Subject: Eight-rotor camera drone, 50 a year

Hello,

We hire camera aircraft to film and survey crews, and want an eight-rotor drone of our own that stands on its landing gear. We would take 50 a year.

It must carry 9 kg. The camera and gimbal hang underneath and are up to 340 mm tall and 220 mm wide. Our gimbals bolt to an ISO 9409-1-40-4-M6 flange. They plug into an M12 Y-coded eight-pole socket and take 22.2 V at up to 6 A, CAN and a trigger line. Takes are short: four minutes in the air with the full load, landing with a fifth of the charge left, is enough.

It travels assembled in a van bay 1.0 m wide, 1.4 m long and 0.7 m high. The crew may turn the blades by hand, but should not have to build the aircraft on site. One person lifts it out, so without camera but with batteries it may weigh 12.5 kg at most.

Sites are dusty, up to 35 °C, with some drizzle. It lands on gravel at up to 0.8 m/s with the full load. If one motor stops, it must still come down under control. A person beside it must be able to stop all motors, even if the flight computer hangs. A broken arm should be changed on location with hand tools within half an hour.

We aim for 15,000 dollars each, without camera, and can put at most 20,000 dollars into tooling for the whole project. How and where you make it is up to you.

Regards

The designer's answer:

## Eight propellers in a one-metre bay

The van bay decides the layout. Eight 432 mm propellers in a flat ring need a radius of at least 432 / (2 sin 22.5°) = 564 mm before their tips clear. The closest opposite rows of hubs then lie 1,043 mm apart, so the ring does not go into the bay. Smaller propellers would fit, but would have to turn faster for the same thrust, and eight arms would crowd the centre.

I stack the rotors in four pairs at 552 mm radius. With the blades turned fore and aft, the aircraft is 863 mm wide over the motor pods, 1,213 mm long over the blades and 608 mm high. The price is lift: I allow a 12% loss for the pairs.

## Both motors under a roof

The usual pair sits back to back on one straight tube. That is simpler, but the upper motor stands with its bell upward and collects drizzle. I fork each arm into a low and a raised boom, so that all eight motors hang under pods with closed backs and use the same seat. The rotor planes lie 142 mm apart. Thrust presses each seat up against its shelf, so the seat screws carry little more than the drive's weight and its torque. An 8 mm boss on the seat holds each motor lower, to keep the blades clear of the risers. The gap between a motor's base and its bell then lies just under the pod's rim and not inside it, which the drizzle test must cover.

## Thrust, torque and charge

The mass budget is 10.1 kg with batteries, but the sized pieces add up to about 11.2 kg. I therefore reckon with 20.2 kg at take-off, or 198 N. A 420 rpm/V motor gives 0.0227 N m per ampere: 0.79 N m lasting at 35 A and 1.13 N m at 50 A, where the propeller gives about 49 N. Eight of them give 8 × 49 × 0.88 = 345 N, 1.74 times the weight. Loaded hover takes about 0.64 N m, 81% of the lasting torque, so the propellers are driven directly, without a reducer.

Hover at about 6,200 rpm is 8 × 0.64 × 649 = 3.3 kW at the shafts. At 85% efficiency this draws 176 A from 22.2 V. Two 10 Ah packs give 16 Ah × 60 / 176 = 5.5 minutes with a fifth left. One pack would last only about three minutes, and its 250 A limit lies below the 400 A that eight motors can draw. A third pack adds 1.4 kg and would break the mass limit.

## Arms without moulds

Fifty aircraft need 200 forked arms a year. I estimate that moulded half shells would save some 110 dollars an arm, or 22,000 dollars a year, against about 134,000 dollars of moulds. That is six years' payback and far over the tooling limit. Carbon laminate would be stiffer and lighter, but also needs moulds for a closed fork.

So the arms are sintered PA12, hollow, and thicker in belly and back, where bending works. A fork and two booms fit a powder bed. Each boom is bonded over a 30 mm spigot and held by two dowels. The dome is a plain open shape, so it is vacuum-formed from PC-ABS on one small tool. Plates are laser-cut, and clamps and seats are milled.

## Where the arms meet the frame

A 28 × 2 mm tube of 6061 is bonded 48 mm deep into each fork and held by two clamps, 92 and 130 mm from the centre. At peak thrust, 98 N acts 416 mm beyond the outer clamp's edge. This gives 41 N m and, over a section modulus of 992 mm³, 41 MPa. The clamps stand between two 2 mm plates of 6061, 55 mm apart on eight posts. Batteries, arms and landing gear all hang on this frame, so the printed hull and the dome carry no flight load.

A dowel in the inner clamp enters an open slot in the tube and sets the arm's angle. A lock screw opposite keeps the arm from sliding out.

## Legs around the camera

The payload flange is 383 mm above the ground. A straight leg from the frame to the same foot would pass 104 mm from the centre at that level, inside the camera's 110 mm half width. So each leg leaves at 40° below level and has a knee at 314 mm. About 250 mm stays free between the leg sockets at the flange.

I size the gear for 1 m/s. Each side then takes up 5.0 J. With about 17 mm of give in skid, leg and rubber feet, the peak is 2 × (5.0 / 0.017 + 99) ≈ 790 N a side. Half of that at a foot, 199 mm beyond the tee, bends the 16 × 1.5 mm skid to 395 × 199 / 227 = 346 MPa. 6061 would stay bent, so the skid is 7075-T6. The 22 × 2.5 mm leg sees 790 × 138 / 673 = 162 MPa at its socket, below the 240 MPa or so at which 6061-T6 yields. That holds for a landing straight down: sideways drag acts on the foot some 390 mm below the socket, and its bending has yet to be worked out before release.

Two bent angles of 4 mm 5052, which takes a 5 mm inside radius, tie the sockets together. The payload hangs from them on rubber bushes in compression. Washers wider than the holes catch it if the rubber fails.

## Current, air and signals

Each pack has its own plug to a heavy-copper board, which feeds eight 60 A controllers. Nothing opens this rail in flight. Two 40 mm fans draw air through the hull's sides and blow it past the controllers, which are screwed to the lower plate so that it spreads their heat. The air is unfiltered, so the board needs varnish, which isn't in the model yet. The motors' own leads run inside boom, fork and root tube.

The satellite receiver looks out through the plastic crown of the dome. The compasses sit in the skid tees, about 400 mm below the heavy currents. A latching button in the tail breaks the 5 V feed of the controllers' signal inputs, so it works whatever the autopilot does. In series with it lies the relay of a hand-held radio stop, whose receiver sits on a fin in the plastic nose, clear of the plates. The relay latches: it opens on a coded command, and is meant to stay closed when the signal fades.

## Building it and changing an arm

The lower plate is fitted out on the bench, then laid in the bottom shell. Posts and landing gear follow, then the arms are laid in their saddles from above, and the upper plate closes the frame. Fans, battery tray, top shell and propellers come next, and the packs and dome last.

To change an arm, the crew takes off dome, packs, top shell and battery tray, and lifts out the fan duct beside it. They unplug its leads, pull the split bush out of its tube, remove one lock screw, slacken four clamp screws and slide the arm out.

## Against the brief

- Payload 9 kg: to be tested; the calculated thrust is 1.74 times the weight.
- Camera room: met, with 383 mm of height and about 250 mm of width for 340 and 220 mm. Of the 43 mm under the tallest camera, a hard landing takes about 17 mm, and the rubber bushes a little more.
- Socket: met, with eight poles, Y-coding, 22.2 V, CAN and trigger; the payload branch has an 8 A fuse. Power contacts of this coding are rated at 6 A.
- Flange: met, for gimbals that centre in its 25 mm recess and for those that centre on its rim. The rim has the standard's 50 mm, since a stouter one of 56 mm would keep the second kind out. This still leaves 25 − 20 − 3 = 2 mm outside the M6 threads.
- Four minutes loaded: about 5.5 minutes, or 5.3 while the camera draws its 6 A; to be tested. It is a short flight, and cold packs will shorten it.
- Van bay: met, at 863 × 1,213 × 608 mm.
- Mass 12.5 kg: about 11.2 kg, to be weighed.
- Landing at 0.8 m/s: to be drop-tested, once the legs' bending under sideways drag is worked out. Straight down, the gear angles have the least margin, at an estimated 160 MPa, close to the yield of 5052. This stays open: they must be drawn in thicker sheet, or in a stronger alloy that takes the bend, before the drop test.
- Dust, drizzle and 35 °C: to be tested.
- One motor out: to be tested. The partner left on that arm gives 49 N at its peak, no more than a quarter of the full weight, and the opposite arm must match it. The other two arms give up to 86 N each, so 2 × 49 + 2 × 86 = 270 N remain against 198 N. At full load this is above the motors' lasting rating, so the aircraft must land at once.
- Stopping all motors: to be tested. The circuit stops all eight, but the button sits some 460 mm in between the rear propellers, whose tips leave a gap of 349 mm, so it cannot be reached safely while they turn. The hand-held radio stop therefore opens the same 5 V line. The blades reach 552 + 216 = 768 mm from the centre, and its transmitter is bought for 30 m, so a person can press it from well outside them. That it works from every side, and does not trip when its signal fades, has to be tested with the aircraft tied down before the first flight. The crew tries it before each take-off. It adds a little mass and cost.
- Arm change in half an hour: to be tested.
- Price and tooling limit: not costed; quotes for pieces, assembly and dome tool have to be added up before release. Printed arms, flat plates and bought drives serve it, and the dome tool is the only mould.

Two trade-offs and one hazard remain. Nylon arms are soft: I expect the pods to rise 7 to 9 mm at peak thrust and the first arm modes near 20 Hz, so the autopilot's tuning must be tried in flight. A blade that strikes a riser breaks and can bring the aircraft down. With the motors flat on their seats, the upper blade tips would pass the risers by only about 15 mm, and by an estimated 7 mm when hard manoeuvres bend them up by some 11 mm. Where the tips pass, the riser leans outward at about 44° to level, so the 8 mm boss on each seat gains 8 × cos 44°, just under 6 mm. The tips then pass by about 20 mm, and by 12 mm when bent. Pods further out would gain as much, but on longer arms, which bend more. The arm's own bend does not narrow this: as the pod rises it tips the inner blade ends down, away from the boom. The blades' bend is an estimate, so it has to be tested under full thrust on the ground before hard manoeuvres are flown. A controller is screwed on from below, so changing one takes off landing gear and bottom shell.

design.py (build123d, millimetres) builds the pieces and their assembly, and ends with product, the parts list, where each made piece names the folder of its shop programs. Its other words: bodies: what moves as one, the first standing still; joins: how the copies of a body hold; joints: a tree, each at 0 in the pose drawn; flexible: thin and springy; cables: drawn only; order: each copy with the way it comes from, and how far; show: about six seconds of the product at work; carries: the load of its use; yearly: how many are made in a year; spec: the ratings, loads, sizes and flows of such a product; drives: what moves each axis; tools: tool points with their payload; balances: it walks, flies, swims or balances. Part 1 of 3:

FILE: design.py
"""Coaxial eight-rotor camera drone: four forked arms, a battery dome and two kneed legs. The nose points to -y."""
import functools
import math

from build123d import *


# Rotors
ROTOR_R = 552
ARM_BEARINGS = (45, 135, 225, 315)
UPPER_TOP, LOWER_TOP = 608, 466  # backs of the two booms
BLADE_ANGLES = (-42, 68, 63, 52, -43, -47, -30, 54)  # upper, then lower rotor of each arm
SENSES = (1, -1, -1, 1, 1, -1, -1, 1)  # 1 turns anticlockwise, seen from above
CLEAR = {3: 3.4, 4: 4.5}  # clearance holes for M3 and M4
PITCH = {3: 0.5, 4: 0.7, 6: 1}
LEAD_IN = 0.8
INSERT_D, INSERT_L = 4, 5.7  # M3, melted in

BOOM_WALL, BOOM_CAP, BOND = 2, 4.5, 0.2
ROOT_R, SEAM_Z = 185, 479
RISER_X, RISER_Z, RISER_ANGLE, RISER_DEPTH, RISER_WIDTH, RISER_FULLNESS, FORK_BLEND = 270, 520, 52, 42, 48, 2.4, 11
STUB_X, STUB_Z, STUB_DIP, STUB_SECTION = 320, 455.5, 8, (36, 51, 2.5)  # where the lower boom joins the fork
SPIGOT_L, SPIGOT_WALL, COLLAR_WALL, COLLAR_END = 30, 4.5, 2.5, 6
ROOT_WALL, SLEEVE_D, SLEEVE_WEB, SLEEVE_END, ROOT_PIN_X = 3, 34, 16, 4, 215
DOWEL_D, DOWEL_HOLE, DOWEL_L, ROOT_PIN_L, BOOM_PIN_L = 3, 3.1, 12, 10, 8
POD_RIM = 44
SHELF_D, SHELF_X, SHELF_T, SHELF_BORE, PILLAR_D, LEAD_NOTCH = 82, 5, 4, 56, 11, 18
GILL_X, GILL_SIZE, GILL_YS = -76, (30, 4), (-14, -7, 7, 14)
LAMP_D, LAMP_DROP, LAMP_X, LAMP_COLLAR = 6, 34, 39, 2


def riser_row(belly_z, back_z):
    """A section of the straight part of the riser."""
    lean, half = 1 / math.tan(math.radians(RISER_ANGLE)), RISER_DEPTH / 2 / math.sin(math.radians(RISER_ANGLE))
    return (RISER_X + half + (belly_z - RISER_Z) * lean, belly_z, RISER_X - half + (back_z - RISER_Z) * lean, back_z, RISER_WIDTH / 2, RISER_FULLNESS, BOOM_CAP)


# Sections: belly x and z, back x and z, half width, fullness (2 is an ellipse), wall of belly and back
LOWER_ROWS = [(ROOT_R - 4, 454, ROOT_R - 4, 505, 45, 2.3, 3), (215, 456, 215, 498, 36, 2.3, BOOM_CAP), (260, 448, 260, 487, 31, 2.4, BOOM_CAP),
              (310, 438, 310, 476, 28, 2.5, BOOM_CAP), (370, 432, 370, 468, 25, 2.5, 4), (430, 434, 430, LOWER_TOP, 23, 2.5, 3)]
UPPER_ROWS = [riser_row(470, 470), riser_row(495, 498), riser_row(515, 522), riser_row(530, 543), riser_row(541, 561),
              (333, 560, 297, 588, 24, 2.4, BOOM_CAP), (362, 571, 326, 605, 24, 2.5, BOOM_CAP), (392, 576, 366, UPPER_TOP, 24, 2.5, 4), (430, 577, 430, UPPER_TOP, 23, 2.5, 3)]
# Pod sections: x from the rotor axis, belly and back from the boom's back, half width, fullness, wall of belly and back
POD_ROWS = [(-82, -31, 0, 23, 2.5, 3), (-58, -37, 0, 27, 2.5, 2.5), (-32, -57, 0, 34, 2.6, 2), (0, -64, -2, 38, 2.6, 2), (20, -61, -9, 35, 2.5, 2),
            (33, -54, -16, 25, 2.3, 2), (39, -46, -22, 15, 2.2, 2), (42, -40, -28, 8, 2, 2), (43, -36, -32, 3, 2, 2)]

# Motor: 5212 outrunner, four M3 on a 25 mm circle, two M3 at 12 mm for the propeller
MOTOR_DROP, MOTOR_D, MOTOR_L, MOTOR_BASE_D, MOTOR_BASE_T, MOTOR_PCD, AIR_R = 31, 59, 33, 55, 5.5, 25, 20
STACK_D, STACK_L, STACK_TOP, TEETH, MAGNETS, SHAFT_D = 52, 12, -10, 24, 22, 5
BEARING_D, BEARING_W, BEARING_TOPS, BEARING_TUBE_D = 13, 4, (-2, -21), 16  # 695ZZ
SEAT_D, SEAT_T, SEAT_PLAY, SEAT_RELIEF, SEAT_WINDOW = 64, 3, 0.25, 11, (20, 9)
SEAT_BOSS_D, SEAT_BOSS = 34, 8  # lowers the blades away from the riser
SEAT_PCD, SEAT_EAR, SEAT_BEARINGS = 67, 7, (55, 135, 225, 305)  # uneven, so that the seat goes in one way only

# Propeller 17 x 5.8 inch. Blade stations: radius, chord, pitch angle, thickness, share of aerofoil in the section
HUB_D, HUB_T, HUB_BORE, HUB_SCREWS, WASHER_T, BLADE_EDGE = 22, 4.5, 4, 12, 2, 0.9
BLADE_ROWS = [(0, 26, 0, 3.6, 0), (14, 25, 0, 3.6, 0), (32, 28, 14, 4, 0.7), (54, 38, 19, 4, 1), (80, 42, 16, 3.8, 1),
              (120, 37, 11, 3.2, 1), (165, 28, 8, 2.4, 1), (200, 19, 7, 1.8, 1), (216, 9, 6, 1.2, 1)]

# Hull and dome. Outlines: height, half width, half length, lobe toward each arm
BELLY, LEDGE, HULL_END, LOBE_SPREAD, HULL_FULLNESS = 438, 522, ROOT_R - 2, 13, 4
HULL_ROWS = [(BELLY, 112, 112, 14), (445, 124, 124, 19), (454, 134, 134, 25), (466, 143, 143, 62), (SEAM_Z, 146, 147, 72),
             (492, 140, 143, 72), (504, 129, 135, 28), (514, 118, 127, 14), (LEDGE, 110, 120, 0)]
WALL, DOME_Z, DOME_TOP, DOME_HALF, DOME_LEAN, DOME_WALL = 2.5, 524, 597, (107, 117), 24, 2.1
COAMING_TOP, GASKET_T, LIP_H = 537, 3, 4
STUD_Z, STUD_D, STUD_WIRE, WIRE_DEPTH, RETAINER_D, SEAL_T, RECEPTACLE_D, RECEPTACLE_L = 531, 6, 1.2, 3.5, 8, 1, 9, 8  # quarter-turn fasteners
VENT_PITCH, VENT_SIZE, VENT_Y = 8, (28, 3), 72
INLET_SIZE, INLET_Z, OUTLET_SIZE, OUTLET_Z, OUTLET_V = (25, 4), 459.5, (15, 4), 449, 48  # cooling air
PANEL_D, PANEL_L, PANEL_BOSS, PANEL_NUT, PANEL_AT, PANEL_DIP = 12, 14, 6, 2.5, (142, 13, 463), 30  # stop button and payload socket


def dome_row(z, inset=0):
    """An outline on the straight flank of the dome."""
    step = (z - DOME_Z) * math.tan(math.radians(DOME_LEAN)) + inset / math.cos(math.radians(DOME_LEAN))
    return (z, DOME_HALF[0] - step, DOME_HALF[1] - step, 0)


DOME_ROWS = [dome_row(DOME_Z), dome_row(550), dome_row(574), (580, 78, 88, 0), (589, 58, 66, 0), (595, 43, 48, 0), (DOME_TOP, 36, 40, 0)]

PLATE_T, PLATE_HALF, PLATE_CORNER, FLOOR_Z, POST_H = 2, 113, 31, 446, 55
DECK_Z = FLOOR_Z + POST_H + PLATE_T
POST_U, POST_V = 98, 40  # along and across each bay between two arms
TUBE_D, TUBE_WALL, TUBE_FROM, TUBE_TO = 28, 2, 85, 233
CLAMP_RS, CLAMP_W, CLAMP_T, CLAMP_GAP, CLAMP_SCREWS = (92, 130), 46, 12, 0.6, 37
SADDLE_ARCH, SADDLE_TAP = (26, 7, 4), 12  # width, height and radius; thread length
SADDLE_H, CAP_H = SEAM_Z - FLOOR_Z - CLAMP_GAP / 2, FLOOR_Z + POST_H - SEAM_Z - CLAMP_GAP / 2
DOWEL_FLOOR = SEAM_Z - FLOOR_Z - TUBE_D / 2 + TUBE_WALL - DOWEL_L
LEAD_HOLE, LEAD_U, HATCH, HATCH_CORNER = 12, 80, 96, 10

# Electrics
ESC_SIZE, ESC_U, ESC_V, ESC_SCREWS = (50, 26, 11), 86, 20, 36
POWER_U, PHASE_U, POWER_PINS, PHASE_PINS, SOCKET_H, PLUG_H = 69, 103, 7.2, 4.6, 7, 9  # XT60 and MT60
SIGNAL_SIZE, SIGNAL_OUT = (7, 4), 4  # JST GH
BOARD_HALF, BOARD_CORNER, BOARD_T, BOARD_HOLES, CORNER_POST_R, STANDOFF_H = 47, 7, 2.4, 45, 57, 10
BRANCH_PAD_U, PACK_PAD_PITCH, LAMP_PLUG_R, SUPPLY_PLUG_U = 41, 11, 46, 40
STOP_PLUG, PAYLOAD_PLUG, PAYLOAD_PINS, FAN_PLUG = (40, 7), (41, -5), 5, (32, 17)  # along and across their bays
PACK_HOLE, BRANCH_HOLE = 5.2, 3  # for 8 AWG and 14 AWG leads
BOARD_TOP = FLOOR_Z + STANDOFF_H + BOARD_T
DAMPER_D, DAMPER_H, PILOT_TRAY, PILOT_TRAY_T, PILOT_SIZE = 8, 15, (54, 56), 1.5, (38, 55, 16)
PILOT_Z = BOARD_TOP + DAMPER_H + PILOT_TRAY_T
PILOT_PORT_V, PILOT_PORT_Z = 11.3, (4.5, 11.5)
RUN_PORT_V, RUN_PLUG_V = 9, 10  # the stop circuit's sockets on autopilot and board, across the front bay
PACK_SIZE, PACK_GAP, PACK_LEAD_Y, PACK_LEAD_Z = (64, 170, 59), 2, 74, (47, 54)
TRAY_T, TRAY_WALL, TRAY_POCKET, TRAY_SCREWS, PAD_T, STOP_SIZE = 2.5, 16, (134, 177), (66, 124), 1.5, (120, 12, 5)
PACK_Z, PACK_X = DECK_Z + TRAY_T + PAD_T, (PACK_SIZE[0] + PACK_GAP) / 2
STRAP_W, STRAP_T, STRAP_Y = 20, 1.5, 46
EYE_D, TRAY_EYE, BRACKET_EYE = 3, (-TRAY_POCKET[0] / 2, 70, 11), (-35, 0, -6.5)  # for the dome's lanyard
MAIN_U, MAIN_PINS, MAIN_BODY, MAIN_SCREWS, MAIN_TOP, MAIN_BOTTOM, MAIN_EAR = 80, 16, (16, 36), 48, 14, -3, 2.5  # QS8
FAN_SIZE, FAN_T, FAN_SCREWS, FAN_Z, FAN_LEAD_V = 40, 15, 32, 476.5, 4
DUCT_U, DUCT_T, DUCT_WALL, DUCT_HALF, LUG_T = PLATE_HALF + 0.5, 3, 1.5, 45, 3
DUCT_RIM = [(DUCT_U, 443.5), (121, 448), (131, 456.5), (139, 467), (139, 486), (136, 491.5), (128, 499.5), (DUCT_U, 499.5)]  # just inside the hull
RADIO_SIZE, RADIO_U = (50, 20, 11), 102
ANTENNA_SIZE, ANTENNA_AT, FIN_SIZE = (40, 8, 1), (134, 47, 469), (42, 17, 1.5)
CUTOFF_SIZE = (36, 10, 7)  # receiver of the radio stop
GNSS_SIZE, GNSS_SCREWS, BRACKET_H = (44, 44, 13), 54, 10.5
COMPASS_SIZE, COMPASS_AT = (9, 14, 7), (-6, 0, 15.5)  # in the skid's tee

# Landing gear
LEG_D, LEG_WALL, LEG_TOP_X, KNEE_X, KNEE_Z, KNEE_R, THIGH_ANGLE, SHIN_LEAN = 22, 2.5, 98, 228, 314, 60, 40, 9
SOCKET_W, SOCKET_FLOOR, SOCKET_DEPTH, SOCKET_BORE, SOCKET_HOLE, SOCKET_CORNER, LEG_BOLTS = 28, 5, 48, 22.2, 10, 4, (8, 38)
BOLT_HOLE = 4.1  # close fit on M4
CHEEK_T, CHEEK_R, CHEEK_DEPTH, CHEEK_HALF, CHEEK_TIP, FLANGE_Y, LOBE_D = 4, 5, 28, 112, 48, 48, 28
SPACER_D, SPACER_L = 8, FLOOR_Z - PLATE_T - BELLY
SKID_D, SKID_WALL, SKID_L, SKID_BOW, SKID_END = 16, 1.5, 490, 2000, 28  # bowed between straight ends: the gear's spring
BUFFER_D, BUFFER_NECK, BUFFER_BACK, BUFFER_BORE = 30, 21, 6, 15
TEE_L, TEE_H, TEE_WALL, TEE_STOP, TEE_BOLT, TEE_FLATS, TEE_GUSSET = 80, 58, 3.5, 22, 46, 31, (8, 38)
SKID_ANGLE = math.degrees((SKID_L / 2 - SKID_END) / SKID_BOW)
SKID_TIP = Pos(0, 0, -SKID_BOW) * Rot(-SKID_ANGLE, 0, 0) * Pos(0, SKID_END, SKID_BOW) * Rot(-90, 0, 0)  # z runs out of the tube
SKID_Z = BUFFER_D / 2 - (SKID_TIP * Pos(0, 0, -BUFFER_BACK)).position.Z * math.cos(math.radians(SHIN_LEAN))
FOOT_X = KNEE_X + (KNEE_Z - SKID_Z) * math.tan(math.radians(SHIN_LEAN))
THIGH_L = (KNEE_X - LEG_TOP_X) / math.cos(math.radians(THIGH_ANGLE))
SHIN_L = (KNEE_Z - SKID_Z) / math.cos(math.radians(SHIN_LEAN)) - TEE_STOP
KNEE_ANGLE = 90 - SHIN_LEAN - THIGH_ANGLE
LEG_TOP = Pos(LEG_TOP_X, 0, KNEE_Z + THIGH_L * math.sin(math.radians(THIGH_ANGLE))) * Rot(0, THIGH_ANGLE, 0)  # x runs down the thigh
FOOT = Pos(FOOT_X, 0, SKID_Z) * Rot(0, -SHIN_LEAN, 0)  # z runs up the shin

# Payload mount: four posts hang on rubber bushes that lie on top of the cheeks
MOUNT_D, MOUNTS, CARRIER_SIZE, CARRIER_T = 20, (104, 104), (150, 132), 3
MOUNT_H, MOUNT_NECK, MOUNT_SQUEEZE, MOUNT_ROOM, HANGER_D, HANGER_L, CATCH_T = 12, 12, 0.5, 24, 8, 45, 1.5
CARRIER_Z = BELLY + MOUNT_H - HANGER_L - CARRIER_T
PAYLOAD_D, PAYLOAD_T, NECK_D, NECK_H, NECK_PCD = 50, 16, 34, 3, 25
PAYLOAD_PCD, RECESS_D, RECESS_H, PIN_D, PIN_DEPTH, PAYLOAD_TAPS = 40, 25, 5, 6, 7, 10  # ISO 9409-1-40-4-M6, recess and pin hole H7, rim h8
HUB_HOLE, HUB_EDGE, HUB_TAPS = 12, 1, 8

UP = (Align.CENTER, Align.CENTER, Align.MIN)
DOWN = (Align.CENTER, Align.CENTER, Align.MAX)


# Lofted bodies

def even(rows, count):
    """Rows at even steps, on curves that pass through the given ones and never overshoot them."""
    steps = [math.dist(a, b) for a, b in zip(rows, rows[1:])]
    rates = [[(v - u) / h for u, v in zip(a, b)] for a, b, h in zip(rows, rows[1:], steps)]
    slopes = [rates[0], *([2 * p * q / (p + q) if p * q > 0 else 0 for p, q in zip(a, b)] for a, b in zip(rates, rates[1:])), rates[-1]]
    out = []
    for i in range(count):
        s, k = i * sum(steps) / (count - 1), 0
        while k < len(steps) - 1 and s > steps[k]:
            s, k = s - steps[k], k + 1
        t, h = s / steps[k], steps[k]
        out.append(tuple((1 + 2 * t) * (1 - t) ** 2 * a + t * (1 - t) ** 2 * h * p + t * t * (3 - 2 * t) * b + t * t * (t - 1) * h * q
                         for a, b, p, q in zip(rows[k], rows[k + 1], slopes[k], slopes[k + 1])))
    return out


def neighbours(rows):
    return zip(rows[:1] + rows, rows, rows[1:] + rows[-1:])


def reach(angle, a, b, n):
    """The radius of a superellipse."""
    return (abs(math.cos(angle) / a) ** n + abs(math.sin(angle) / b) ** n) ** (-1 / n)


def boom_section(x0, z0, x1, z1, half, n):
    """The left half of a boom's outline, from its belly to its back."""
    middle, down = Vector(x0 + x1, 0, z0 + z1) / 2, Vector(x0 - x1, 0, z0 - z1) / 2
    turns = [k * math.pi / 8 for k in range(9)]
    points = [middle + (down * math.cos(t) + Vector(0, half * math.sin(t), 0)) * reach(t, 1, 1, n) for t in turns]
    ways = [Vector(0, way * half * math.pi / 8, 0) for way in (1, -1)]
    return Wire([Edge.make_spline(points, ways, parameters=list(range(9)), scale=False), Edge.make_line(points[-1], points[0])])


@functools.cache
def boom_body(top, inside=False):
    """The left half of the boom whose back lies at top, or of the room inside it."""
    pod = [(ROTOR_R + x, top + low, ROTOR_R + x, top + high, *rest) for x, low, high, *rest in POD_ROWS]
    rows = []
    for a, row, b in neighbours(even((UPPER_ROWS if top == UPPER_TOP else LOWER_ROWS) + pod, 48)):
        belly, back = (Vector(b[k] - a[k], b[k + 1] - a[k + 1]) for k in (0, 2))
        flare = 2 * (b[4] - a[4]) / (belly + back).length
        belly, back = (way.normalized() * row[6] * inside for way in (belly, back))
        rows.append((row[0] - belly.Y, row[1] + belly.X, row[2] + back.Y, row[3] - back.X, row[4] - inside * BOOM_WALL / math.hypot(1, flare), row[5]))
    return Solid.make_loft([boom_section(*row) for row in rows if row[4] > 2])


def outline(z, a, b, lobe, inset=0):
    """A level outline of hull or dome: a rounded square with a lobe toward each arm."""
    points = []
    for k in range(48):
        t = k * math.tau / 48
        r = reach(t, a - inset, b - inset, HULL_FULLNESS) + lobe * math.exp(-((math.degrees(t) % 90 - 45) / LOBE_SPREAD) ** 2)
        points.append(Vector(r * math.cos(t), r * math.sin(t), z))
    return Wire([Edge.make_spline(points, periodic=True, parameters=list(range(49)))])


@functools.cache
def hull_body(wall=0):
    """The hull, cut square at the arm roots; with wall, the room inside it."""
    squeeze = 1 - 2 * wall / (LEDGE - BELLY)
    middle = (LEDGE + BELLY) / 2
    with BuildPart() as hull:
        add(Solid.make_loft([outline(middle + (z - middle) * squeeze, a, b, lobe, wall) for z, a, b, lobe in even(HULL_ROWS, 21)]))
        Box(2 * (HULL_END - wall), 2 * (HULL_END - wall), DOME_TOP, rotation=(0, 0, ARM_BEARINGS[0]), align=UP, mode=Mode.INTERSECT)
    return hull.part


@functools.cache
def dome_body(wall=0, skirt=0):
    """The dome as a solid; with wall, the room inside it, which runs on below the rim by skirt."""
    rows = []
    for a, (z, half_x, half_y, _), b in neighbours(even([dome_row(DOME_Z - skirt), *DOME_ROWS[1:]], 24)):
        way = Vector(b[1] - a[1], b[0] - a[0]).normalized() * wall
        rows.append((z + way.X, half_x - way.Y, half_y - way.Y, 0))
    rows[-1] = (DOME_TOP - wall, *rows[-1][1:])
    return Solid.make_loft([outline(*row) for row in rows])


def slab(plane, start, end, size=1500):
    """All that lies between two levels over a plane."""
    return Solid.make_box(size, size, end - start, Plane(plane.from_local_coords((-size / 2, -size / 2, start)), plane.x_dir, plane.z_dir))


def across_boom(x):
    return Plane((x, 0, SEAM_Z), x_dir=(0, 0, -1), z_dir=(1, 0, 0))


def level_in_pod(z):
    return Plane((ROTOR_R, 0, z))


# Where each boom joins the fork, with z running into the boom; and its depth, width and fullness there
JOINTS = {UPPER_TOP: Plane(Pos(RISER_X, 0, RISER_Z) * Rot(0, 90 - RISER_ANGLE, 0)), LOWER_TOP: Plane(Pos(STUB_X, 0, STUB_Z) * Rot(0, 90 + STUB_DIP, 0))}
JOINT_SECTIONS = {UPPER_TOP: (RISER_DEPTH, RISER_WIDTH, RISER_FULLNESS), LOWER_TOP: STUB_SECTION}


def joint_core(top, *levels):
    """A body inside a boom's joint. Each level is a distance from the joint and how far the body is set in from the outside."""
    depth, width, fullness = JOINT_SECTIONS[top]
    def ring(distance, inset):
        turns = [k * math.tau / 16 for k in range(16)]
        points = [(Vector(math.cos(t) * (depth / 2 - inset), math.sin(t) * (width / 2 - inset)) * reach(t, 1, 1, fullness)) for t in turns]
        return Wire([Edge.make_spline([JOINTS[top].offset(distance).from_local_coords(p) for p in points], periodic=True, parameters=list(range(17)))])
    return Solid.make_loft([ring(*level) for level in levels], ruled=True)


# Arms

SEAT_HOLES = [Rot(0, 0, bearing) * Pos(SEAT_PCD / 2, 0, 0) for bearing in SEAT_BEARINGS]
BOOM_PINS = {top: [joint.location * Pos(0, 0, SPIGOT_L / 2) * Rot(side * 90, 0, 0) * Pos(0, 0, JOINT_SECTIONS[top][1] / 2 - BOND) for side in (-1, 1)]
             for top, joint in JOINTS.items()}  # z points out
PASSAGE = COLLAR_WALL + BOND + SPIGOT_WALL  # how far the leads' way through the joint is set in


def seat_outline(play=0):
    """A disc with four ears: the motor seat, and with play the pod's mouth."""
    with BuildSketch() as seat:
        Circle(SEAT_D / 2 + play)
        with Locations(SEAT_HOLES):
            Circle(SEAT_EAR / 2 + play)
        fillet([v for v in seat.vertices() if abs(math.hypot(v.X, v.Y) - SEAT_D / 2 - play) < 0.01 and abs(v.Y) > 1], SEAT_EAR / 2 - play)
    return seat.sketch


def fork_body(inside=False):
    """The left half of the fork, whose two stubs blend into each other, or of the room inside it."""
    with BuildPart() as fork:
        add(boom_body(UPPER_TOP, inside))
        add(slab(JOINTS[UPPER_TOP], -COLLAR_END / 2 * inside, 400), mode=Mode.SUBTRACT)
        add(boom_body(LOWER_TOP, inside))
        crease = [e for e in fork.edges() if (e @ 0.5).Y > RISER_WIDTH / 4 and ROOT_R + 10 < (e @ 0.5).X < RISER_X and (e @ 0.5).Z < RISER_Z - 20]
        fillet(crease, FORK_BLEND + BOOM_CAP * inside)
        add(slab(JOINTS[LOWER_TOP], -COLLAR_END / 2 * inside, 400), mode=Mode.SUBTRACT)
    return fork.part


def fork_room():
    """The left half of the fork's hollow. It leaves the root wall standing, and the root tube's sleeve on its web."""
    sleeve_l = TUBE_TO + SLEEVE_END - ROOT_R
    with BuildPart() as room:
        add(fork_body(True))
        add(slab(across_boom(ROOT_R + ROOT_WALL), -20, 0), mode=Mode.SUBTRACT)
        with Locations(across_boom(ROOT_R)):
            Cylinder(SLEEVE_D / 2, sleeve_l, align=UP, mode=Mode.SUBTRACT)
            Box(2 * SLEEVE_D, SLEEVE_WEB, sleeve_l, align=UP, mode=Mode.SUBTRACT)
    return room.part


def boom_room(top):
    """The left half of a boom's hollow. It leaves the collar standing, and the pod's shelf and pillars."""
    with BuildPart() as room:
        add(boom_body(top, True))
        add(slab(level_in_pod(top - POD_RIM + BOOM_WALL), -30, 0, 140), mode=Mode.SUBTRACT)
        with Locations(level_in_pod(top - MOTOR_DROP + SEAT_T + SHELF_T)):
            with Locations((SHELF_X, 0, 0)):
                Cylinder(SHELF_D / 2, POD_RIM, align=DOWN, mode=Mode.SUBTRACT)
            with Locations(SEAT_HOLES):
                Cylinder(PILLAR_D / 2, 2 * POD_RIM, mode=Mode.SUBTRACT)
        split(bisect_by=JOINTS[top].offset(SPIGOT_L + COLLAR_END))
    return room.part


def pod_ports(top):
    """What opens a pod: the motor's mouth, the shelf's bore and insert holes, the notch for the leads, and gills for the cooling air."""
    shelf = level_in_pod(top - MOTOR_DROP + SEAT_T)
    with BuildPart() as ports:
        with BuildSketch(shelf):
            add(seat_outline(SEAT_PLAY))
        extrude(amount=-POD_RIM)
        with BuildSketch(shelf.offset(SHELF_T + 1)):
            Circle(SHELF_BORE / 2)
            Rectangle(SHELF_D / 2, LEAD_NOTCH, align=(Align.MAX, Align.CENTER))
        extrude(amount=-POD_RIM)
        with Locations(shelf), Locations(SEAT_HOLES):
            Cylinder(INSERT_D / 2, INSERT_L + 1, align=UP)
        with BuildSketch(level_in_pod(top - POD_RIM)):
            with Locations([(GILL_X, y) for y in GILL_YS]):
                SlotOverall(*GILL_SIZE)
        extrude(amount=POD_RIM / 2 + 2)
    return ports.part


@functools.cache
def make_fork():
    """The root tube is bonded in its sleeve up to the shoulder, and a boom on each spigot."""
    bore, spigot = TUBE_D / 2 + BOND, COLLAR_WALL + BOND
    with BuildPart() as fork:
        add(fork_body())
        add(slab(across_boom(ROOT_R), -20, 0), mode=Mode.SUBTRACT)
        add(fork_room(), mode=Mode.SUBTRACT)
        mirror(about=Plane.XZ)
        for top in JOINTS:
            add(joint_core(top, (0, spigot), (SPIGOT_L - LEAD_IN, spigot), (SPIGOT_L, spigot + LEAD_IN)))
            add(joint_core(top, (-COLLAR_END, PASSAGE), (SPIGOT_L + 1, PASSAGE)), mode=Mode.SUBTRACT)
            with Locations(BOOM_PINS[top]):
                Cylinder(DOWEL_HOLE / 2, 2 * BOOM_PIN_L, mode=Mode.SUBTRACT)
        with Locations(across_boom(ROOT_R)):
            Cylinder(bore, TUBE_TO - ROOT_R, align=UP, mode=Mode.SUBTRACT)
            Cone(bore + LEAD_IN, bore, LEAD_IN, align=UP, mode=Mode.SUBTRACT)
        with Locations(across_boom(TUBE_TO)):
            Cone(TUBE_D / 2 - TUBE_WALL, TUBE_D / 2 + 1, SLEEVE_END, align=UP, mode=Mode.SUBTRACT)
        with Locations((ROOT_PIN_X, 0, SEAM_Z)):
            Cylinder(DOWEL_HOLE / 2, SLEEVE_D, align=DOWN, mode=Mode.SUBTRACT)
    return fork.part


@functools.cache
def boom_shell(top):
    """A boom with its pod. Its collar is bonded and pinned on the fork's spigot."""
    with BuildPart() as boom:
        add(boom_body(top))
        add(slab(level_in_pod(top - POD_RIM), -30, 0, 140), mode=Mode.SUBTRACT)
        split(bisect_by=JOINTS[top])
        add(boom_room(top), mode=Mode.SUBTRACT)
        mirror(about=Plane.XZ)
        add(joint_core(top, (-1, COLLAR_WALL), (SPIGOT_L + 0.5, COLLAR_WALL)), mode=Mode.SUBTRACT)
        add(joint_core(top, (SPIGOT_L, PASSAGE), (SPIGOT_L + COLLAR_END + 1, BOOM_CAP + 0.5)), mode=Mode.SUBTRACT)
        add(pod_ports(top), mode=Mode.SUBTRACT)
        with Locations(BOOM_PINS[top]):
            Cylinder(DOWEL_HOLE / 2, BOOM_PIN_L, mode=Mode.SUBTRACT)
    return boom.part


def make_upper_boom():
    return boom_shell(UPPER_TOP)


def make_lower_boom():
    """Its nose takes a lamp."""
    with BuildPart() as boom:
        add(boom_shell(LOWER_TOP))
        with Locations(Pos(ROTOR_R + LAMP_X, 0, LOWER_TOP - LAMP_DROP) * Rot(0, 90, 0)):
            Cylinder(LAMP_D / 2 + 0.05, 10, align=UP, mode=Mode.SUBTRACT)
            Cylinder(LAMP_D / 2 + 0.7, 10, align=DOWN, mode=Mode.SUBTRACT)
            with Locations((0, 0, -2 * LAMP_COLLAR)):
                Box(11, LAMP_D - 1, 10, align=(Align.MAX, Align.CENTER, Align.MAX), mode=Mode.SUBTRACT)
    return boom.part


def make_root_tube():
    """Bonded and pinned in the fork. Its open slot takes the saddle's dowel, and the hole over that the lock screw: with this out and the clamps slack, the arm slides out."""
    with BuildPart() as tube:
        with BuildSketch(Plane.YZ.offset(TUBE_FROM)):
            Circle(TUBE_D / 2)
            Circle(TUBE_D / 2 - TUBE_WALL, mode=Mode.SUBTRACT)
        extrude(amount=TUBE_TO - TUBE_FROM)
        chamfer(tube.edges().group_by(Axis.X)[0].sort_by(SortBy.RADIUS)[-1], LEAD_IN)
        with BuildSketch():
            with Locations((TUBE_FROM, 0)):
                SlotCenterToCenter(2 * (CLAMP_RS[0] - TUBE_FROM), DOWEL_HOLE)
            with Locations((ROOT_PIN_X, 0)):
                Circle(DOWEL_HOLE / 2)
        extrude(amount=-TUBE_D, mode=Mode.SUBTRACT)
        with Locations((CLAMP_RS[0], 0, 0)):
            Cylinder(CLEAR[3] / 2, TUBE_D, align=UP, mode=Mode.SUBTRACT)
    return tube.part


def make_motor_seat():
    """The motor bears on the boss below z = 0. Thrust presses the seat against the pod's shelf; the mouth centres it."""
    with BuildPart() as seat:
        extrude(seat_outline(), SEAT_T)
        Cylinder(SEAT_BOSS_D / 2, SEAT_BOSS, align=DOWN)
        Hole(SEAT_RELIEF / 2)
        with Locations(SEAT_HOLES + PolarLocations(MOTOR_PCD / 2, 4, 45).locations):
            Hole(CLEAR[3] / 2)
        with BuildSketch(Plane.XY.offset(-SEAT_BOSS)):
            with PolarLocations(AIR_R, 4):  # cooling air
                SlotOverall(*SEAT_WINDOW, rotation=90)
        extrude(amount=SEAT_BOSS + SEAT_T, mode=Mode.SUBTRACT)
    return seat.part


# Propellers, bought balanced

def blade_stations():
    """Sections from tip to tip: x, chord, slope of the chord, thickness, signed share of aerofoil."""
    half = [(r, chord, math.tan(math.radians(angle)), t, foil) for r, chord, angle, t, foil in even(BLADE_ROWS, 25)]
    return [(-r, chord, -slope, t, -foil) for r, chord, slope, t, foil in half[:0:-1]] + half


def blade_section(x, chord, slope, thickness, foil):
    """An oval at the hub, a flat-bottomed aerofoil further out, with a narrow land on both edges."""
    def at(share, height):
        return Vector(x, share * chord, share * chord * slope + height)
    land, edges = BLADE_EDGE / 2, []
    for side in (1, -1):
        rise = (thickness - BLADE_EDGE) * (0.5 + 0.4 * side * abs(foil)) * 4 / 3
        edges.append(Edge.make_bezier(at(-0.5, side * land), at(-0.3 + 0.17 * foil, side * (land + rise * (1 - 0.2 * foil))),
                                      at(0.3 + 0.17 * foil, side * (land + rise * (1 + 0.2 * foil))), at(0.5, side * land)))
    return Wire(edges + [Edge.make_line(at(share, -land), at(share, land)) for share in (-0.5, 0.5)])


@functools.cache
def propeller(sense):
    with BuildPart() as blades:
        add(Solid.make_loft([blade_section(*row) for row in blade_stations()]))
        Cylinder(HUB_D / 2, HUB_T)
        with GridLocations(HUB_SCREWS, 0, 2, 1):
            Hole(3.2 / 2)
        Hole(HUB_BORE / 2)
        if sense < 0:
            mirror(about=Plane.XZ, mode=Mode.REPLACE)
    return blades.part


def make_propeller_ccw():
    return propeller(1)


def make_propeller_cw():
    return propeller(-1)


def make_propeller_washer():
    with BuildPart() as washer:
        Cylinder(HUB_D / 2, WASHER_T, align=UP)
        Hole(CLEAR[4] / 2)
        with GridLocations(HUB_SCREWS, 0, 2, 1):
            Hole(CLEAR[3] / 2)
    return washer.part


# Centre frame

ARMS = [Rot(0, 0, bearing) for bearing in ARM_BEARINGS]
BAYS = [Rot(0, 0, bearing - 45) for bearing in ARM_BEARINGS]  # right, rear, left, front
CLAMPS = [arm * Pos(r, 0, 0) for arm in ARMS for r in CLAMP_RS]
CLAMP_HOLES = [clamp * Pos(0, side * CLAMP_SCREWS / 2, 0) for clamp in CLAMPS for side in (-1, 1)]
GEAR_POSTS, SHELL_POSTS = ([bay * Pos(POST_U, side * POST_V, 0) for bay in bays for side in (-1, 1)] for bays in (BAYS[::2], BAYS[1::2]))
ESC_BAYS = [(BAYS[(k + lower) % 4], -1 if lower else 1) for k in range(4) for lower in (0, 1)]  # in the order of the rotors
ESCS = [bay * Pos(ESC_U, side * ESC_V, 0) for bay, side in ESC_BAYS]
ESC_HOLES = [esc * Pos(end * ESC_SCREWS / 2, 0, 0) for esc in ESCS for end in (-1, 1)]
BOARD_POSTS = GridLocations(BOARD_HOLES, BOARD_HOLES, 2, 2).locations
CORNER_POSTS = [arm * Pos(CORNER_POST_R, 0, 0) for arm in ARMS]
TRAY_HOLES = GridLocations(*TRAY_SCREWS, 2, 2).locations
MOUNT_HOLES = GridLocations(*MOUNTS, 2, 2).locations
SIDES, ENDS = BAYS[::2], BAYS[1::2]  # right and left; rear and front
LEAD_HOLES = [side * Pos(LEAD_U, 0, 0) for side in SIDES]
MAINS = [side * Pos(MAIN_U, 0, 0) for side in SIDES]
MAIN_HOLES = [socket * Pos(0, end * MAIN_SCREWS / 2, 0) for socket in MAINS for end in (-1, 1)]
RADIOS = [end * Pos(RADIO_U, 0, 0) * Rot(0, 0, 90) for end in ENDS]
CLINCH_HOLE = 4.2


def plate_blank():
    """What both centre plates share: the outline, the holes for the posts, and a window at each root tube."""
    with BuildSketch() as blank:
        Rectangle(2 * PLATE_HALF, 2 * PLATE_HALF)
        chamfer(blank.vertices(), PLATE_CORNER)
        fillet(blank.vertices(), 6)
        with Locations(GEAR_POSTS + SHELL_POSTS):
            Circle(CLEAR[4] / 2, mode=Mode.SUBTRACT)
        with PolarLocations(sum(CLAMP_RS) / 2, 4, ARM_BEARINGS[0]):
            RectangleRounded(24, 30, 6, mode=Mode.SUBTRACT)
    return blank.sketch


def lower_plate_blank():
    with BuildSketch() as blank:
        add(plate_blank())
        with Locations(ESC_HOLES + BOARD_POSTS + CORNER_POSTS):
            Circle(CLEAR[3] / 2, mode=Mode.SUBTRACT)
        Circle(14, mode=Mode.SUBTRACT)
        with Locations(MOUNT_HOLES):
            Circle(MOUNT_ROOM / 2, mode=Mode.SUBTRACT)
        with Locations(LEAD_HOLES):
            Circle(LEAD_HOLE / 2, mode=Mode.SUBTRACT)
        with PolarLocations(42, 4):
            SlotOverall(36, 16, rotation=90, mode=Mode.SUBTRACT)
    return blank.sketch


def make_lower_plate():
    """Carries the speed controllers, whose heat it spreads, and the power board. Close holes keep the saddles in line."""
    with BuildPart() as plate:
        extrude(lower_plate_blank(), PLATE_T)
        with Locations(CLAMP_HOLES):
            Hole(BOLT_HOLE / 2)
    return plate.part


def make_upper_plate():
    """Carries the batteries and the radios. The battery sockets come up through its hatch on their leads, and are screwed into its notches."""
    with BuildPart() as plate:
        with BuildSketch():
            add(plate_blank())
            with Locations(CLAMP_HOLES):
                Circle(CLEAR[4] / 2, mode=Mode.SUBTRACT)
            with Locations(CLAMPS):
                Circle(CLEAR[3] / 2, mode=Mode.SUBTRACT)
            with Locations(TRAY_HOLES + MAIN_HOLES):
                Circle(CLINCH_HOLE / 2, mode=Mode.SUBTRACT)
            RectangleRounded(HATCH, HATCH, HATCH_CORNER, mode=Mode.SUBTRACT)
            RectangleRounded(2 * MAIN_U + MAIN_BODY[0] + 0.5, MAIN_BODY[1] + 0.5, 2, mode=Mode.SUBTRACT)
        extrude(amount=PLATE_T)
    return plate.part


def clamp_profile(height, arch=None):
    """Half a tube clamp, standing on its plate; the tube's axis lies half the gap above it."""
    with BuildSketch() as profile:
        Rectangle(CLAMP_W, height, align=(Align.CENTER, Align.MIN))
        with Locations((0, height + CLAMP_GAP / 2)):
            Circle(TUBE_D / 2, mode=Mode.SUBTRACT)
        if arch:
            RectangleRounded(arch[0], 2 * arch[1], arch[2], mode=Mode.SUBTRACT)
    return profile.sketch


def make_arm_saddle():
    with BuildPart() as saddle:
        with BuildSketch(Plane.YZ):
            add(clamp_profile(SADDLE_H, SADDLE_ARCH))
        extrude(amount=CLAMP_T / 2, both=True)
        with GridLocations(0, CLAMP_SCREWS, 1, 2):
            Hole(3.3 / 2)
            with Locations((0, 0, 0), (0, 0, SADDLE_H - SADDLE_TAP)):
                Cylinder(4 / 2, SADDLE_TAP, align=UP, mode=Mode.SUBTRACT)
        with Locations((0, 0, DOWEL_FLOOR)):
            Cylinder(DOWEL_HOLE / 2, DOWEL_L, align=UP, mode=Mode.SUBTRACT)
    return saddle.part


def make_arm_cap():
    """Drawn upside down. A small screw keeps it on the upper plate; the long ones pull it on to the root tube across the gap."""
    with BuildPart() as cap:
        with BuildSketch(Plane.YZ):
            add(clamp_profile(CAP_H))
        extrude(amount=CLAMP_T / 2, both=True)
        with GridLocations(0, CLAMP_SCREWS, 1, 2):
            Hole(CLEAR[4] / 2)
        Hole(3 / 2)
    return cap.part


def make_autopilot_tray():
    with BuildPart() as tray:
        with BuildSketch():
            RectangleRounded(*PILOT_TRAY, 4.5)
            RectangleRounded(18, 30, 5, mode=Mode.SUBTRACT)
            with Locations(BOARD_POSTS):
                Circle(CLEAR[3] / 2, mode=Mode.SUBTRACT)
        extrude(amount=PILOT_TRAY_T)
    return tray.part


# Solder holes of the power board: place and pole
BRANCH_PADS = [((bay * Pos(BRANCH_PAD_U, side * ESC_V + pole * POWER_PINS / 2, 0)).position, pole) for bay, side in ESC_BAYS for pole in (1, -1)]
PACK_PADS = [((bay * Pos(BRANCH_PAD_U, pole * PACK_PAD_PITCH / 2, 0)).position, pole) for bay in SIDES for pole in (1, -1)]


def make_power_board():
    with BuildPart() as board:
        with BuildSketch() as blank:
            Rectangle(2 * BOARD_HALF, 2 * BOARD_HALF)
            chamfer(blank.vertices(), BOARD_CORNER)
            with Locations(BOARD_POSTS + CORNER_POSTS):
                Circle(3.2 / 2, mode=Mode.SUBTRACT)
            for pads, hole in ((PACK_PADS, PACK_HOLE), (BRANCH_PADS, BRANCH_HOLE)):
                with Locations([place for place, _ in pads]):
                    Circle(hole / 2, mode=Mode.SUBTRACT)
        extrude(amount=BOARD_T)
    return board.part


def make_battery_tray():
    """The straps lie on its floor, past the ends of the pads, and leave through slots in its sides. Foam on its end walls stops the packs."""
    width, length = TRAY_POCKET
    with BuildPart() as tray:
        with BuildSketch():
            RectangleRounded(width + 2 * TRAY_T, length + 2 * TRAY_T, 7)
        extrude(amount=TRAY_WALL)
        with BuildSketch(Plane.XY.offset(TRAY_T)):
            RectangleRounded(width, length, 7 - TRAY_T)
        extrude(amount=TRAY_WALL, mode=Mode.SUBTRACT)
        with BuildSketch(Plane.XY.offset(TRAY_T)):
            with GridLocations(0, 2 * STRAP_Y, 1, 2):
                Rectangle(width + 4 * TRAY_T, STRAP_W + 3)
        extrude(amount=2 * STRAP_T, mode=Mode.SUBTRACT)
        with BuildSketch():
            with Locations(CLAMP_HOLES):
                Circle(4.5)
            with Locations(CLAMPS):
                Circle(3.5)
        extrude(amount=TRAY_T, mode=Mode.SUBTRACT)
        with Locations(Pos(TRAY_EYE) * Rot(0, 90, 0)):
            Cylinder(EYE_D / 2, 4 * TRAY_T, mode=Mode.SUBTRACT)
        with Locations([Pos(0, 0, TRAY_T) * hole for hole in TRAY_HOLES]):
            CounterSinkHole(CLEAR[3] / 2, 6.9 / 2, counter_sink_angle=90)
    return tray.part


def make_battery_pad():
    with BuildPart() as pad:
        with BuildSketch():
            RectangleRounded(PACK_SIZE[0] - 8, 2 * STRAP_Y - STRAP_W - 4, 5)
        extrude(amount=PAD_T)
    return pad.part


def make_battery_stop():
    """Takes up packs from 167 to 173 long."""
    with BuildPart() as stop:
        with BuildSketch():
            RectangleRounded(*STOP_SIZE[:2], 2)
        extrude(amount=STOP_SIZE[2])
    return stop.part


FAN = Pos(DUCT_U + DUCT_T, 0, FAN_Z) * Rot(0, 90, 0)  # z points out
FAN_HOLES = [FAN * hole * Pos(0, 0, -DUCT_T) * Rot(180, 0, 0) for hole in GridLocations(FAN_SCREWS, FAN_SCREWS, 2, 2).locations]


def make_fan_duct():
    """A hood over the hull's inlet, so that the fan draws outside air and blows it between the plates. It hangs on two frame posts."""
    with BuildPart() as duct:
        with BuildSketch(Plane.XZ):
            Polygon(*DUCT_RIM, align=None)
        extrude(amount=DUCT_HALF, both=True)
        with Locations((DUCT_U + DUCT_T, 0, DUCT_RIM[-1][1] - DUCT_WALL)):
            Box(FAN_SIZE, 2 * (DUCT_HALF - DUCT_WALL), 2 * FAN_SIZE, align=(Align.MIN, Align.CENTER, Align.MAX), mode=Mode.SUBTRACT)
        with Locations((DUCT_U, 0, DECK_Z + LUG_T)):
            Box(DUCT_T, 2 * DUCT_HALF, 10, align=(Align.MIN, Align.CENTER, Align.MAX))
        with Locations([Pos(0, 0, DECK_Z) * post for post in GEAR_POSTS[:2]]):
            Cylinder(5, LUG_T, align=UP)
            Box(DUCT_U - POST_U, 10, LUG_T, align=(Align.MIN, Align.CENTER, Align.MIN))
            Hole(CLEAR[4] / 2)
        with Locations(FAN):
            Cylinder(FAN_SIZE / 2 - 2, DUCT_T, align=DOWN, mode=Mode.SUBTRACT)
        with Locations(FAN_HOLES):
            CounterSinkHole(CLEAR[3] / 2, 6.9 / 2, DUCT_T, 90)
        with Locations((DUCT_U, FAN_LEAD_V, DUCT_RIM[0][1])):
            Box(3 * DUCT_T, 4, 20, mode=Mode.SUBTRACT)
    return duct.part


# Hull

STUDS = [bay * Pos(dome_row(STUD_Z)[1 + k % 2], 0, STUD_Z) * Rot(0, 90 - DOME_LEAN, 0) for k, bay in enumerate(BAYS)]  # z points out
RECEPTACLES = [stud * Pos(0, 0, -DOME_WALL - 0.1) for stud in STUDS]
BUTTON, OUTLET = (ENDS[0] * Pos(PANEL_AT[0], side * PANEL_AT[1], PANEL_AT[2]) * Rot(0, 90 + PANEL_DIP, 0) for side in (1, -1))  # z points out
ANTENNAS = [end * Pos(ANTENNA_AT[0], side * ANTENNA_AT[1], ANTENNA_AT[2]) * Rot(0, -90, 0) * Rot(0, 0, 90) for end in ENDS for side in (1, -1)]  # z points in
CUTOFF = ENDS[1] * Pos(ANTENNA_AT[0], 0, ANTENNA_AT[2]) * Rot(0, -90, 0) * Rot(0, 0, 90)  # in the nose; z points in
ROOT_HOLES = [arm * Pos(HULL_END, 0, SEAM_Z) * Rot(0, 90, 0) for arm in ARMS]


def seam_band(outer, inner, start, end):
    """A band that follows the seam between the shells, set in from the outside."""
    row = next(row for row in HULL_ROWS if row[0] == SEAM_Z)
    with BuildPart() as band:
        for inset, mode in ((outer, Mode.ADD), (inner, Mode.SUBTRACT)):
            extrude(Face(outline(SEAM_Z + start, *row[1:], inset)), end - start, dir=(0, 0, 1), mode=mode)
        Box(2 * (HULL_END - 2 * WALL), 2 * (HULL_END - 2 * WALL), DOME_TOP, rotation=(0, 0, ARM_BEARINGS[0]), align=UP, mode=Mode.INTERSECT)
    return band.part


@functools.cache
def make_bottom_shell():
    """Air comes in at the sides and leaves at nose, tail and belly. Five fins hold the antennas and the radio stop's receiver clear of the plates."""
    with BuildPart() as shell:
        add(hull_body())
        add(hull_body(WALL), mode=Mode.SUBTRACT)
        split(bisect_by=Plane.XY.offset(SEAM_Z), keep=Keep.BOTTOM)
        add(seam_band(1.5, 6, -2.5, 0))
        add(seam_band(4, 6, 0, LIP_H))
        with Locations([place * Pos(0, -ANTENNA_SIZE[1] / 2 - 1, 0) for place in [*ANTENNAS, CUTOFF]]):
            Box(*FIN_SIZE, align=(Align.CENTER, Align.MIN, Align.MAX))
        with Locations(ROOT_HOLES):
            Cylinder(TUBE_D / 2 + 0.5, 4 * WALL, mode=Mode.SUBTRACT)
        with Locations(BUTTON, OUTLET):
            Cylinder(PANEL_D / 2 + 3, PANEL_BOSS, align=DOWN)
            Cylinder(PANEL_D / 2 + 0.2, PANEL_L, align=DOWN, mode=Mode.SUBTRACT)
        with BuildSketch(Plane.XY.offset(BELLY + 1)):
            with Locations(GEAR_POSTS + SHELL_POSTS):
                Circle(SPACER_D / 2 + WALL)
        extrude(amount=SPACER_L - 1)
        with BuildSketch(Plane.XY.offset(BELLY)):
            with Locations(GEAR_POSTS):
                Circle(SPACER_D / 2 + 0.2)
            with Locations(SHELL_POSTS):
                Circle(CLEAR[4] / 2)
            with Locations(MOUNT_HOLES):
                Circle(MOUNT_ROOM / 2)
            with Locations(LEAD_HOLES):
                Circle(LEAD_HOLE / 2)
            with GridLocations(VENT_PITCH, 2 * VENT_Y, 9, 2):
                SlotOverall(*VENT_SIZE, rotation=90)
        extrude(amount=FLOOR_Z - BELLY, mode=Mode.SUBTRACT)
        with BuildSketch(*[side * Plane.YZ.offset(DUCT_U + DUCT_T).location for side in SIDES]):
            with Locations((0, INLET_Z)), GridLocations(VENT_PITCH, 0, 10, 1):
                SlotOverall(*INLET_SIZE, rotation=90)
        extrude(amount=FAN_SIZE, mode=Mode.SUBTRACT)
        with BuildSketch(*[end * Plane.YZ.offset(PLATE_HALF - 2).location for end in ENDS]):
            with Locations((-OUTLET_V, OUTLET_Z), (OUTLET_V, OUTLET_Z)), GridLocations(VENT_PITCH, 0, 6, 1):
                SlotOverall(*OUTLET_SIZE, rotation=90)
        extrude(amount=FAN_SIZE, mode=Mode.SUBTRACT)
    return shell.part


@functools.cache
def make_top_shell():
    """Its coaming stands inside the dome; four lugs reach down to the upper plate."""
    def flank(inset, start, end):
        return Solid.make_loft([outline(*dome_row(z, inset)) for z in (start, end)], ruled=True)
    with BuildPart() as lugs:
        with Locations([Pos(0, 0, DECK_Z) * post for post in SHELL_POSTS]):
            Cylinder(5, LUG_T, align=UP)
            Box(45, 10, LUG_T, align=(Align.MIN, Align.CENTER, Align.MIN))
            with Locations((6, 0, 0)):
                Box(39, 3, LEDGE - DECK_Z, align=(Align.MIN, Align.CENTER, Align.MIN))
            Hole(CLEAR[4] / 2)
    with BuildPart() as shell:
        add(hull_body())
        add(flank(DOME_WALL + 0.4, LEDGE - 1, COAMING_TOP))
        add(hull_body(WALL), mode=Mode.SUBTRACT)
        add(flank(DOME_WALL + 0.4 + WALL, LEDGE - 2 * WALL, COAMING_TOP + 1), mode=Mode.SUBTRACT)
        split(bisect_by=Plane.XY.offset(SEAM_Z))
        add(lugs.part & hull_body(WALL / 2))
        with Locations(ROOT_HOLES):
            Cylinder(TUBE_D / 2 + 0.5, 4 * WALL, mode=Mode.SUBTRACT)
        with Locations(RECEPTACLES):
            Cylinder(RECEPTACLE_D / 2 + WALL, RECEPTACLE_L, align=DOWN)
            Cylinder(RECEPTACLE_D / 2 + 0.1, RECEPTACLE_L, align=DOWN, mode=Mode.SUBTRACT)
    return shell.part


@functools.cache
def make_dome():
    with BuildPart() as dome:
        add(dome_body())
        add(dome_body(DOME_WALL, 3), mode=Mode.SUBTRACT)
        with Locations(STUDS):
            Cylinder(RETAINER_D / 2, 4 * DOME_WALL, mode=Mode.SUBTRACT)
    return dome.part


def make_dome_gasket():
    with BuildPart() as gasket:
        extrude(Face(outline(0, *DOME_HALF, 0, -2.6), [outline(0, *DOME_HALF, 0, 1.5)]), GASKET_T, dir=(0, 0, 1))
    return gasket.part


def make_root_gasket():
    with BuildPart() as gasket:
        with BuildSketch():
            Ellipse(24, 42)
            Circle(TUBE_D / 2, mode=Mode.SUBTRACT)
        extrude(amount=GASKET_T)
    return gasket.part


def make_antenna_bracket():
    """Bonded under the crown of the dome. Its eye takes the lanyard."""
    with BuildPart() as bracket:
        with BuildSketch():
            RectangleRounded(GNSS_SCREWS + 9, 30, 8)
        extrude(amount=-2)
        with Locations(BRACKET_EYE):
            Box(10, 3, 8)
            Cylinder(EYE_D / 2, 3, rotation=(90, 0, 0), mode=Mode.SUBTRACT)
        with GridLocations(GNSS_SCREWS, 0, 2, 1):
            Cylinder(4, BRACKET_H, align=DOWN)
            with Locations((0, 0, -BRACKET_H)):
                Cylinder(INSERT_D / 2, INSERT_L + 1, align=UP, mode=Mode.SUBTRACT)
    return bracket.part


# Landing gear and payload mount

def make_leg():
    """Starts at the origin along x, and bends toward -z."""
    shin = Pos(THIGH_L, 0, 0) * Rot(0, KNEE_ANGLE, 0)
    with BuildPart() as leg:
        with BuildLine():
            FilletPolyline((0, 0, 0), shin.position, (shin * Pos(SHIN_L, 0, 0)).position, radius=KNEE_R)
        with BuildSketch(Plane.YZ):
            Circle(LEG_D / 2)
            Circle(LEG_D / 2 - LEG_WALL, mode=Mode.SUBTRACT)
        sweep()
        with Locations([Pos(x, 0, 0) for x in LEG_BOLTS] + [shin * Pos(SHIN_L + TEE_STOP - TEE_BOLT, 0, 0)]):
            Cylinder(BOLT_HOLE / 2, 2 * LEG_D, rotation=(90, 0, 0), mode=Mode.SUBTRACT)
    return leg.part


def make_leg_socket():
    """The leg is bonded in, and bottoms at z = 0. The compass's lead leaves through the floor."""
    with BuildPart() as socket:
        with BuildSketch(Plane.XY.offset(-SOCKET_FLOOR)):
            RectangleRounded(SOCKET_W, SOCKET_W, SOCKET_CORNER)
        extrude(amount=SOCKET_FLOOR + SOCKET_DEPTH)
        with Locations((0, 0, SOCKET_DEPTH)):
            CounterSinkHole(SOCKET_BORE / 2, SOCKET_BORE / 2 + LEAD_IN, SOCKET_DEPTH, 90)
        Hole(SOCKET_HOLE / 2)
        with Locations([(0, 0, z) for z in LEG_BOLTS]):
            Cylinder(BOLT_HOLE / 2, 2 * SOCKET_W, rotation=(90, 0, 0), mode=Mode.SUBTRACT)
    return socket.part


def cheek_web():
    """The flat web of a gear cheek, below its bend; y is the height from the belly. Its ears are as wide as the sockets."""
    def on_thigh(along, beside):
        point = (LEG_TOP * Pos(along, 0, beside)).position
        return (point.X, point.Z - BELLY)
    top, ear = -CHEEK_T - CHEEK_R, SOCKET_W / 2
    tip = on_thigh(CHEEK_TIP, -ear)
    armpit = (tip[0] + (tip[1] + CHEEK_DEPTH) / math.tan(math.radians(THIGH_ANGLE)), -CHEEK_DEPTH)
    right = [(CHEEK_HALF, top), (CHEEK_HALF, top - 3), on_thigh(CHEEK_TIP, ear), tip, armpit]
    with BuildSketch() as web:
        Polygon(*right[::-1], *[(-x, y) for x, y in right], align=None)
        for corner, radius in zip(right[1:], (5, 7, 7, 40)):
            fillet([v for v in web.vertices() if math.dist((abs(v.X), v.Y), corner) < 0.01], radius)
        with Locations([(side * on_thigh(along, 0)[0], on_thigh(along, 0)[1]) for along in LEG_BOLTS for side in (-1, 1)]):
            Circle(4.2 / 2, mode=Mode.SUBTRACT)
    return web.sketch

def cheek_flange():
    """The flat flange of a gear cheek, beside its bend, with a lobe for each payload mount."""
    start, mounts = SOCKET_W / 2 + CHEEK_T + CHEEK_R, [hole for hole in MOUNT_HOLES if hole.position.Y > 0]
    with BuildSketch() as flange:
        with Locations((0, start)):
            Rectangle(2 * CHEEK_HALF, FLANGE_Y - start, align=(Align.CENTER, Align.MIN))
        with Locations(mounts):
            Circle(LOBE_D / 2)
        fillet([v for v in flange.vertices() if abs(v.Y - FLANGE_Y) < 0.01], 7)
        with Locations(mounts):
            Circle(MOUNT_NECK / 2, mode=Mode.SUBTRACT)
        with Locations((-POST_U, POST_V), (POST_U, POST_V)):
            Circle(CLEAR[4] / 2, mode=Mode.SUBTRACT)
    return flange.sketch


def make_gear_cheek():
    """An angle under the belly. Two of them tie the leg sockets together and carry the payload mounts."""
    outer = CHEEK_T + CHEEK_R
    with BuildPart() as cheek:
        with BuildSketch():
            add(cheek_flange())
        extrude(amount=-CHEEK_T)
        with BuildSketch(Plane.XZ.offset(-SOCKET_W / 2)):
            add(cheek_web())
        extrude(amount=CHEEK_T, dir=(0, 1, 0))
        with BuildSketch(Plane.YZ):
            with Locations((SOCKET_W / 2 + outer, -outer)):
                Circle(outer)
                Circle(CHEEK_R, mode=Mode.SUBTRACT)
                Rectangle(outer, outer, align=(Align.MAX, Align.MIN), mode=Mode.INTERSECT)
        extrude(amount=CHEEK_HALF, both=True)
    return cheek.part


def skid_body(d, wall=0):
    """A round bar or tube along the skid's axis: an arc with its crown at the origin, and two straight ends."""
    tip, start = SKID_TIP.position, (SKID_TIP * Pos(0, 0, -SKID_END)).position
    def other(point):
        return Vector(0, -point.Y, point.Z)
    with BuildPart() as body:
        with BuildLine():
            Line(tip, start)
            ThreePointArc(start, (0, 0, 0), other(start))
            Line(other(start), other(tip))
        with BuildSketch(SKID_TIP):
            Circle(d / 2)
            if wall:
                Circle(d / 2 - wall, mode=Mode.SUBTRACT)
        sweep()
    return body.part


def make_skid():
    """Its bow holds the tee 17 mm off the ground, and gives on landing."""
    with BuildPart() as skid:
        add(skid_body(SKID_D, SKID_WALL))
        Cylinder(BOLT_HOLE / 2, 2 * SKID_D, rotation=(0, 90, 0), mode=Mode.SUBTRACT)
    return skid.part


TEE_BOLTS = [Pos(0, 0, TEE_BOLT) * Rot(90, 0, 0), Rot(0, 90, 0)]
COMPASS = Pos(COMPASS_AT) * Rot(0, -90, 0)  # z points to the aircraft's middle


def make_skid_tee():
    """Bonded and bolted to leg and skid. Its keyed pocket holds a compass, 400 mm from the main current."""
    stem, sleeve = LEG_D / 2 + TEE_WALL, SKID_D / 2 + TEE_WALL
    with BuildPart() as tee:
        Cylinder(sleeve, TEE_L, rotation=(90, 0, 0))
        with Locations((0, 0, TEE_STOP / 2)):
            Cylinder(stem, TEE_H - TEE_STOP / 2, align=UP)
            Cone(SKID_D / 2, stem, TEE_STOP / 2, align=DOWN)
        chamfer(tee.edges().group_by(Axis.Z)[-1] + tee.edges().group_by(Axis.Y)[0] + tee.edges().group_by(Axis.Y)[-1], 1.5)
        with BuildSketch(Plane.YZ):
            with Locations((0, SKID_D / 2)):
                Trapezoid(TEE_L - 2, TEE_GUSSET[1] - SKID_D / 2, 48, align=(Align.CENTER, Align.MIN))
        extrude(amount=TEE_GUSSET[0] / 2, both=True)
        with Locations(TEE_BOLTS):
            Cylinder(5, TEE_FLATS)
            Cylinder(CLEAR[4] / 2, TEE_FLATS, mode=Mode.SUBTRACT)
        add(skid_body(SKID_D + 2 * BOND), mode=Mode.SUBTRACT)
        with Locations((0, 0, TEE_H)):
            CounterSinkHole(LEG_D / 2 + BOND, LEG_D / 2 + LEAD_IN, TEE_H - TEE_STOP, 90)
            Hole(SOCKET_HOLE / 2, TEE_H - COMPASS_AT[2])
        with BuildSketch(COMPASS):
            add(plug_face(COMPASS_SIZE[0] + 2 * BOND, COMPASS_SIZE[1] + 2 * BOND))
        extrude(amount=stem, mode=Mode.SUBTRACT)
        with Locations(COMPASS):
            Box(COMPASS_SIZE[0] - 3, COMPASS_SIZE[1] - 5, 9, align=DOWN, mode=Mode.SUBTRACT)
    return tee.part


def make_payload_plate():
    with BuildPart() as plate:
        with BuildSketch():
            RectangleRounded(*CARRIER_SIZE, 14)
            Circle(HUB_HOLE / 2, mode=Mode.SUBTRACT)
            with Locations(MOUNT_HOLES):
                Circle(CLEAR[4] / 2, mode=Mode.SUBTRACT)
            with PolarLocations(NECK_PCD / 2, 4, 45):
                Circle(CLEAR[3] / 2, mode=Mode.SUBTRACT)
            with GridLocations(106, 0, 2, 1):
                RectangleRounded(28, 48, 10, mode=Mode.SUBTRACT)
            with GridLocations(0, 98, 1, 2):
                SlotOverall(48, 18, mode=Mode.SUBTRACT)
        extrude(amount=CARRIER_T)
    return plate.part


def make_payload_hub():
    """A flange to ISO 9409-1-40-4-M6: its recess or its rim centres the gimbal's adapter, its pin hole clocks it, four M6 hold it."""
    with BuildPart() as hub:
        Cylinder(PAYLOAD_D / 2, PAYLOAD_T, align=UP)
        chamfer(hub.edges().filter_by(GeomType.CIRCLE), HUB_EDGE)
        Cylinder(NECK_D / 2, PAYLOAD_T + NECK_H, align=UP)
        Cylinder(RECESS_D / 2, RECESS_H, align=UP, mode=Mode.SUBTRACT)
        Cone(RECESS_D / 2 + LEAD_IN, RECESS_D / 2, LEAD_IN, align=UP, mode=Mode.SUBTRACT)
        Hole(HUB_HOLE / 2)
        with PolarLocations(PAYLOAD_PCD / 2, 4, 45):
            Cylinder(6 / 2, PAYLOAD_TAPS, align=UP, mode=Mode.SUBTRACT)
            Cylinder(5 / 2, PAYLOAD_TAPS + 2.5, align=UP, mode=Mode.SUBTRACT)
        with Locations((PAYLOAD_PCD / 2, 0, 0)):
            Cylinder(PIN_D / 2, PIN_DEPTH, align=UP, mode=Mode.SUBTRACT)
        with Locations((0, 0, PAYLOAD_T + NECK_H)), PolarLocations(NECK_PCD / 2, 4, 45):
            Hole(3 / 2, HUB_TAPS)
            Hole(2.5 / 2, HUB_TAPS + 3)
    return hub.part


# Bought units

def make_motor_base():
    """The motor hangs from z = 0; its three leads leave toward -x."""
    with BuildPart() as base:
        Cylinder(MOTOR_BASE_D / 2, MOTOR_BASE_T, align=DOWN)
        with BuildSketch():
            with PolarLocations(AIR_R, 3, -90, 270):
                SlotOverall(18, 8, rotation=90)
        extrude(amount=-MOTOR_BASE_T, mode=Mode.SUBTRACT)
        Cylinder(BEARING_TUBE_D / 2, BEARING_W - BEARING_TOPS[1], align=DOWN)
        Hole(BEARING_D / 2 - 1)
        Hole(BEARING_D / 2, BEARING_W - BEARING_TOPS[0])
        with Locations((0, 0, BEARING_TOPS[1])):
            Cylinder(BEARING_D / 2, BEARING_W, align=DOWN, mode=Mode.SUBTRACT)
        with PolarLocations(MOTOR_PCD / 2, 4, 45):
            Hole(3 / 2)
    return base.part


def make_motor_stator():
    """Laminated stack with a copper coil on each tooth."""
    with BuildPart() as stator:
        with BuildSketch(Plane.XY.offset(STACK_TOP)):
            Circle(STACK_D / 2)
            Circle(STACK_D / 2 - 1.2, mode=Mode.SUBTRACT)
            with PolarLocations(STACK_D / 2, TEETH, 180 / TEETH):
                Rectangle(4, 1.5, mode=Mode.SUBTRACT)
            Circle(STACK_D / 2 - 9)
            Circle(BEARING_TUBE_D / 2, mode=Mode.SUBTRACT)
        extrude(amount=-STACK_L)
        with Locations((0, 0, STACK_TOP - STACK_L / 2)), PolarLocations(STACK_D / 2 - 5, TEETH):
            Box(8.4, 3.8, STACK_L + 4)
    return stator.part
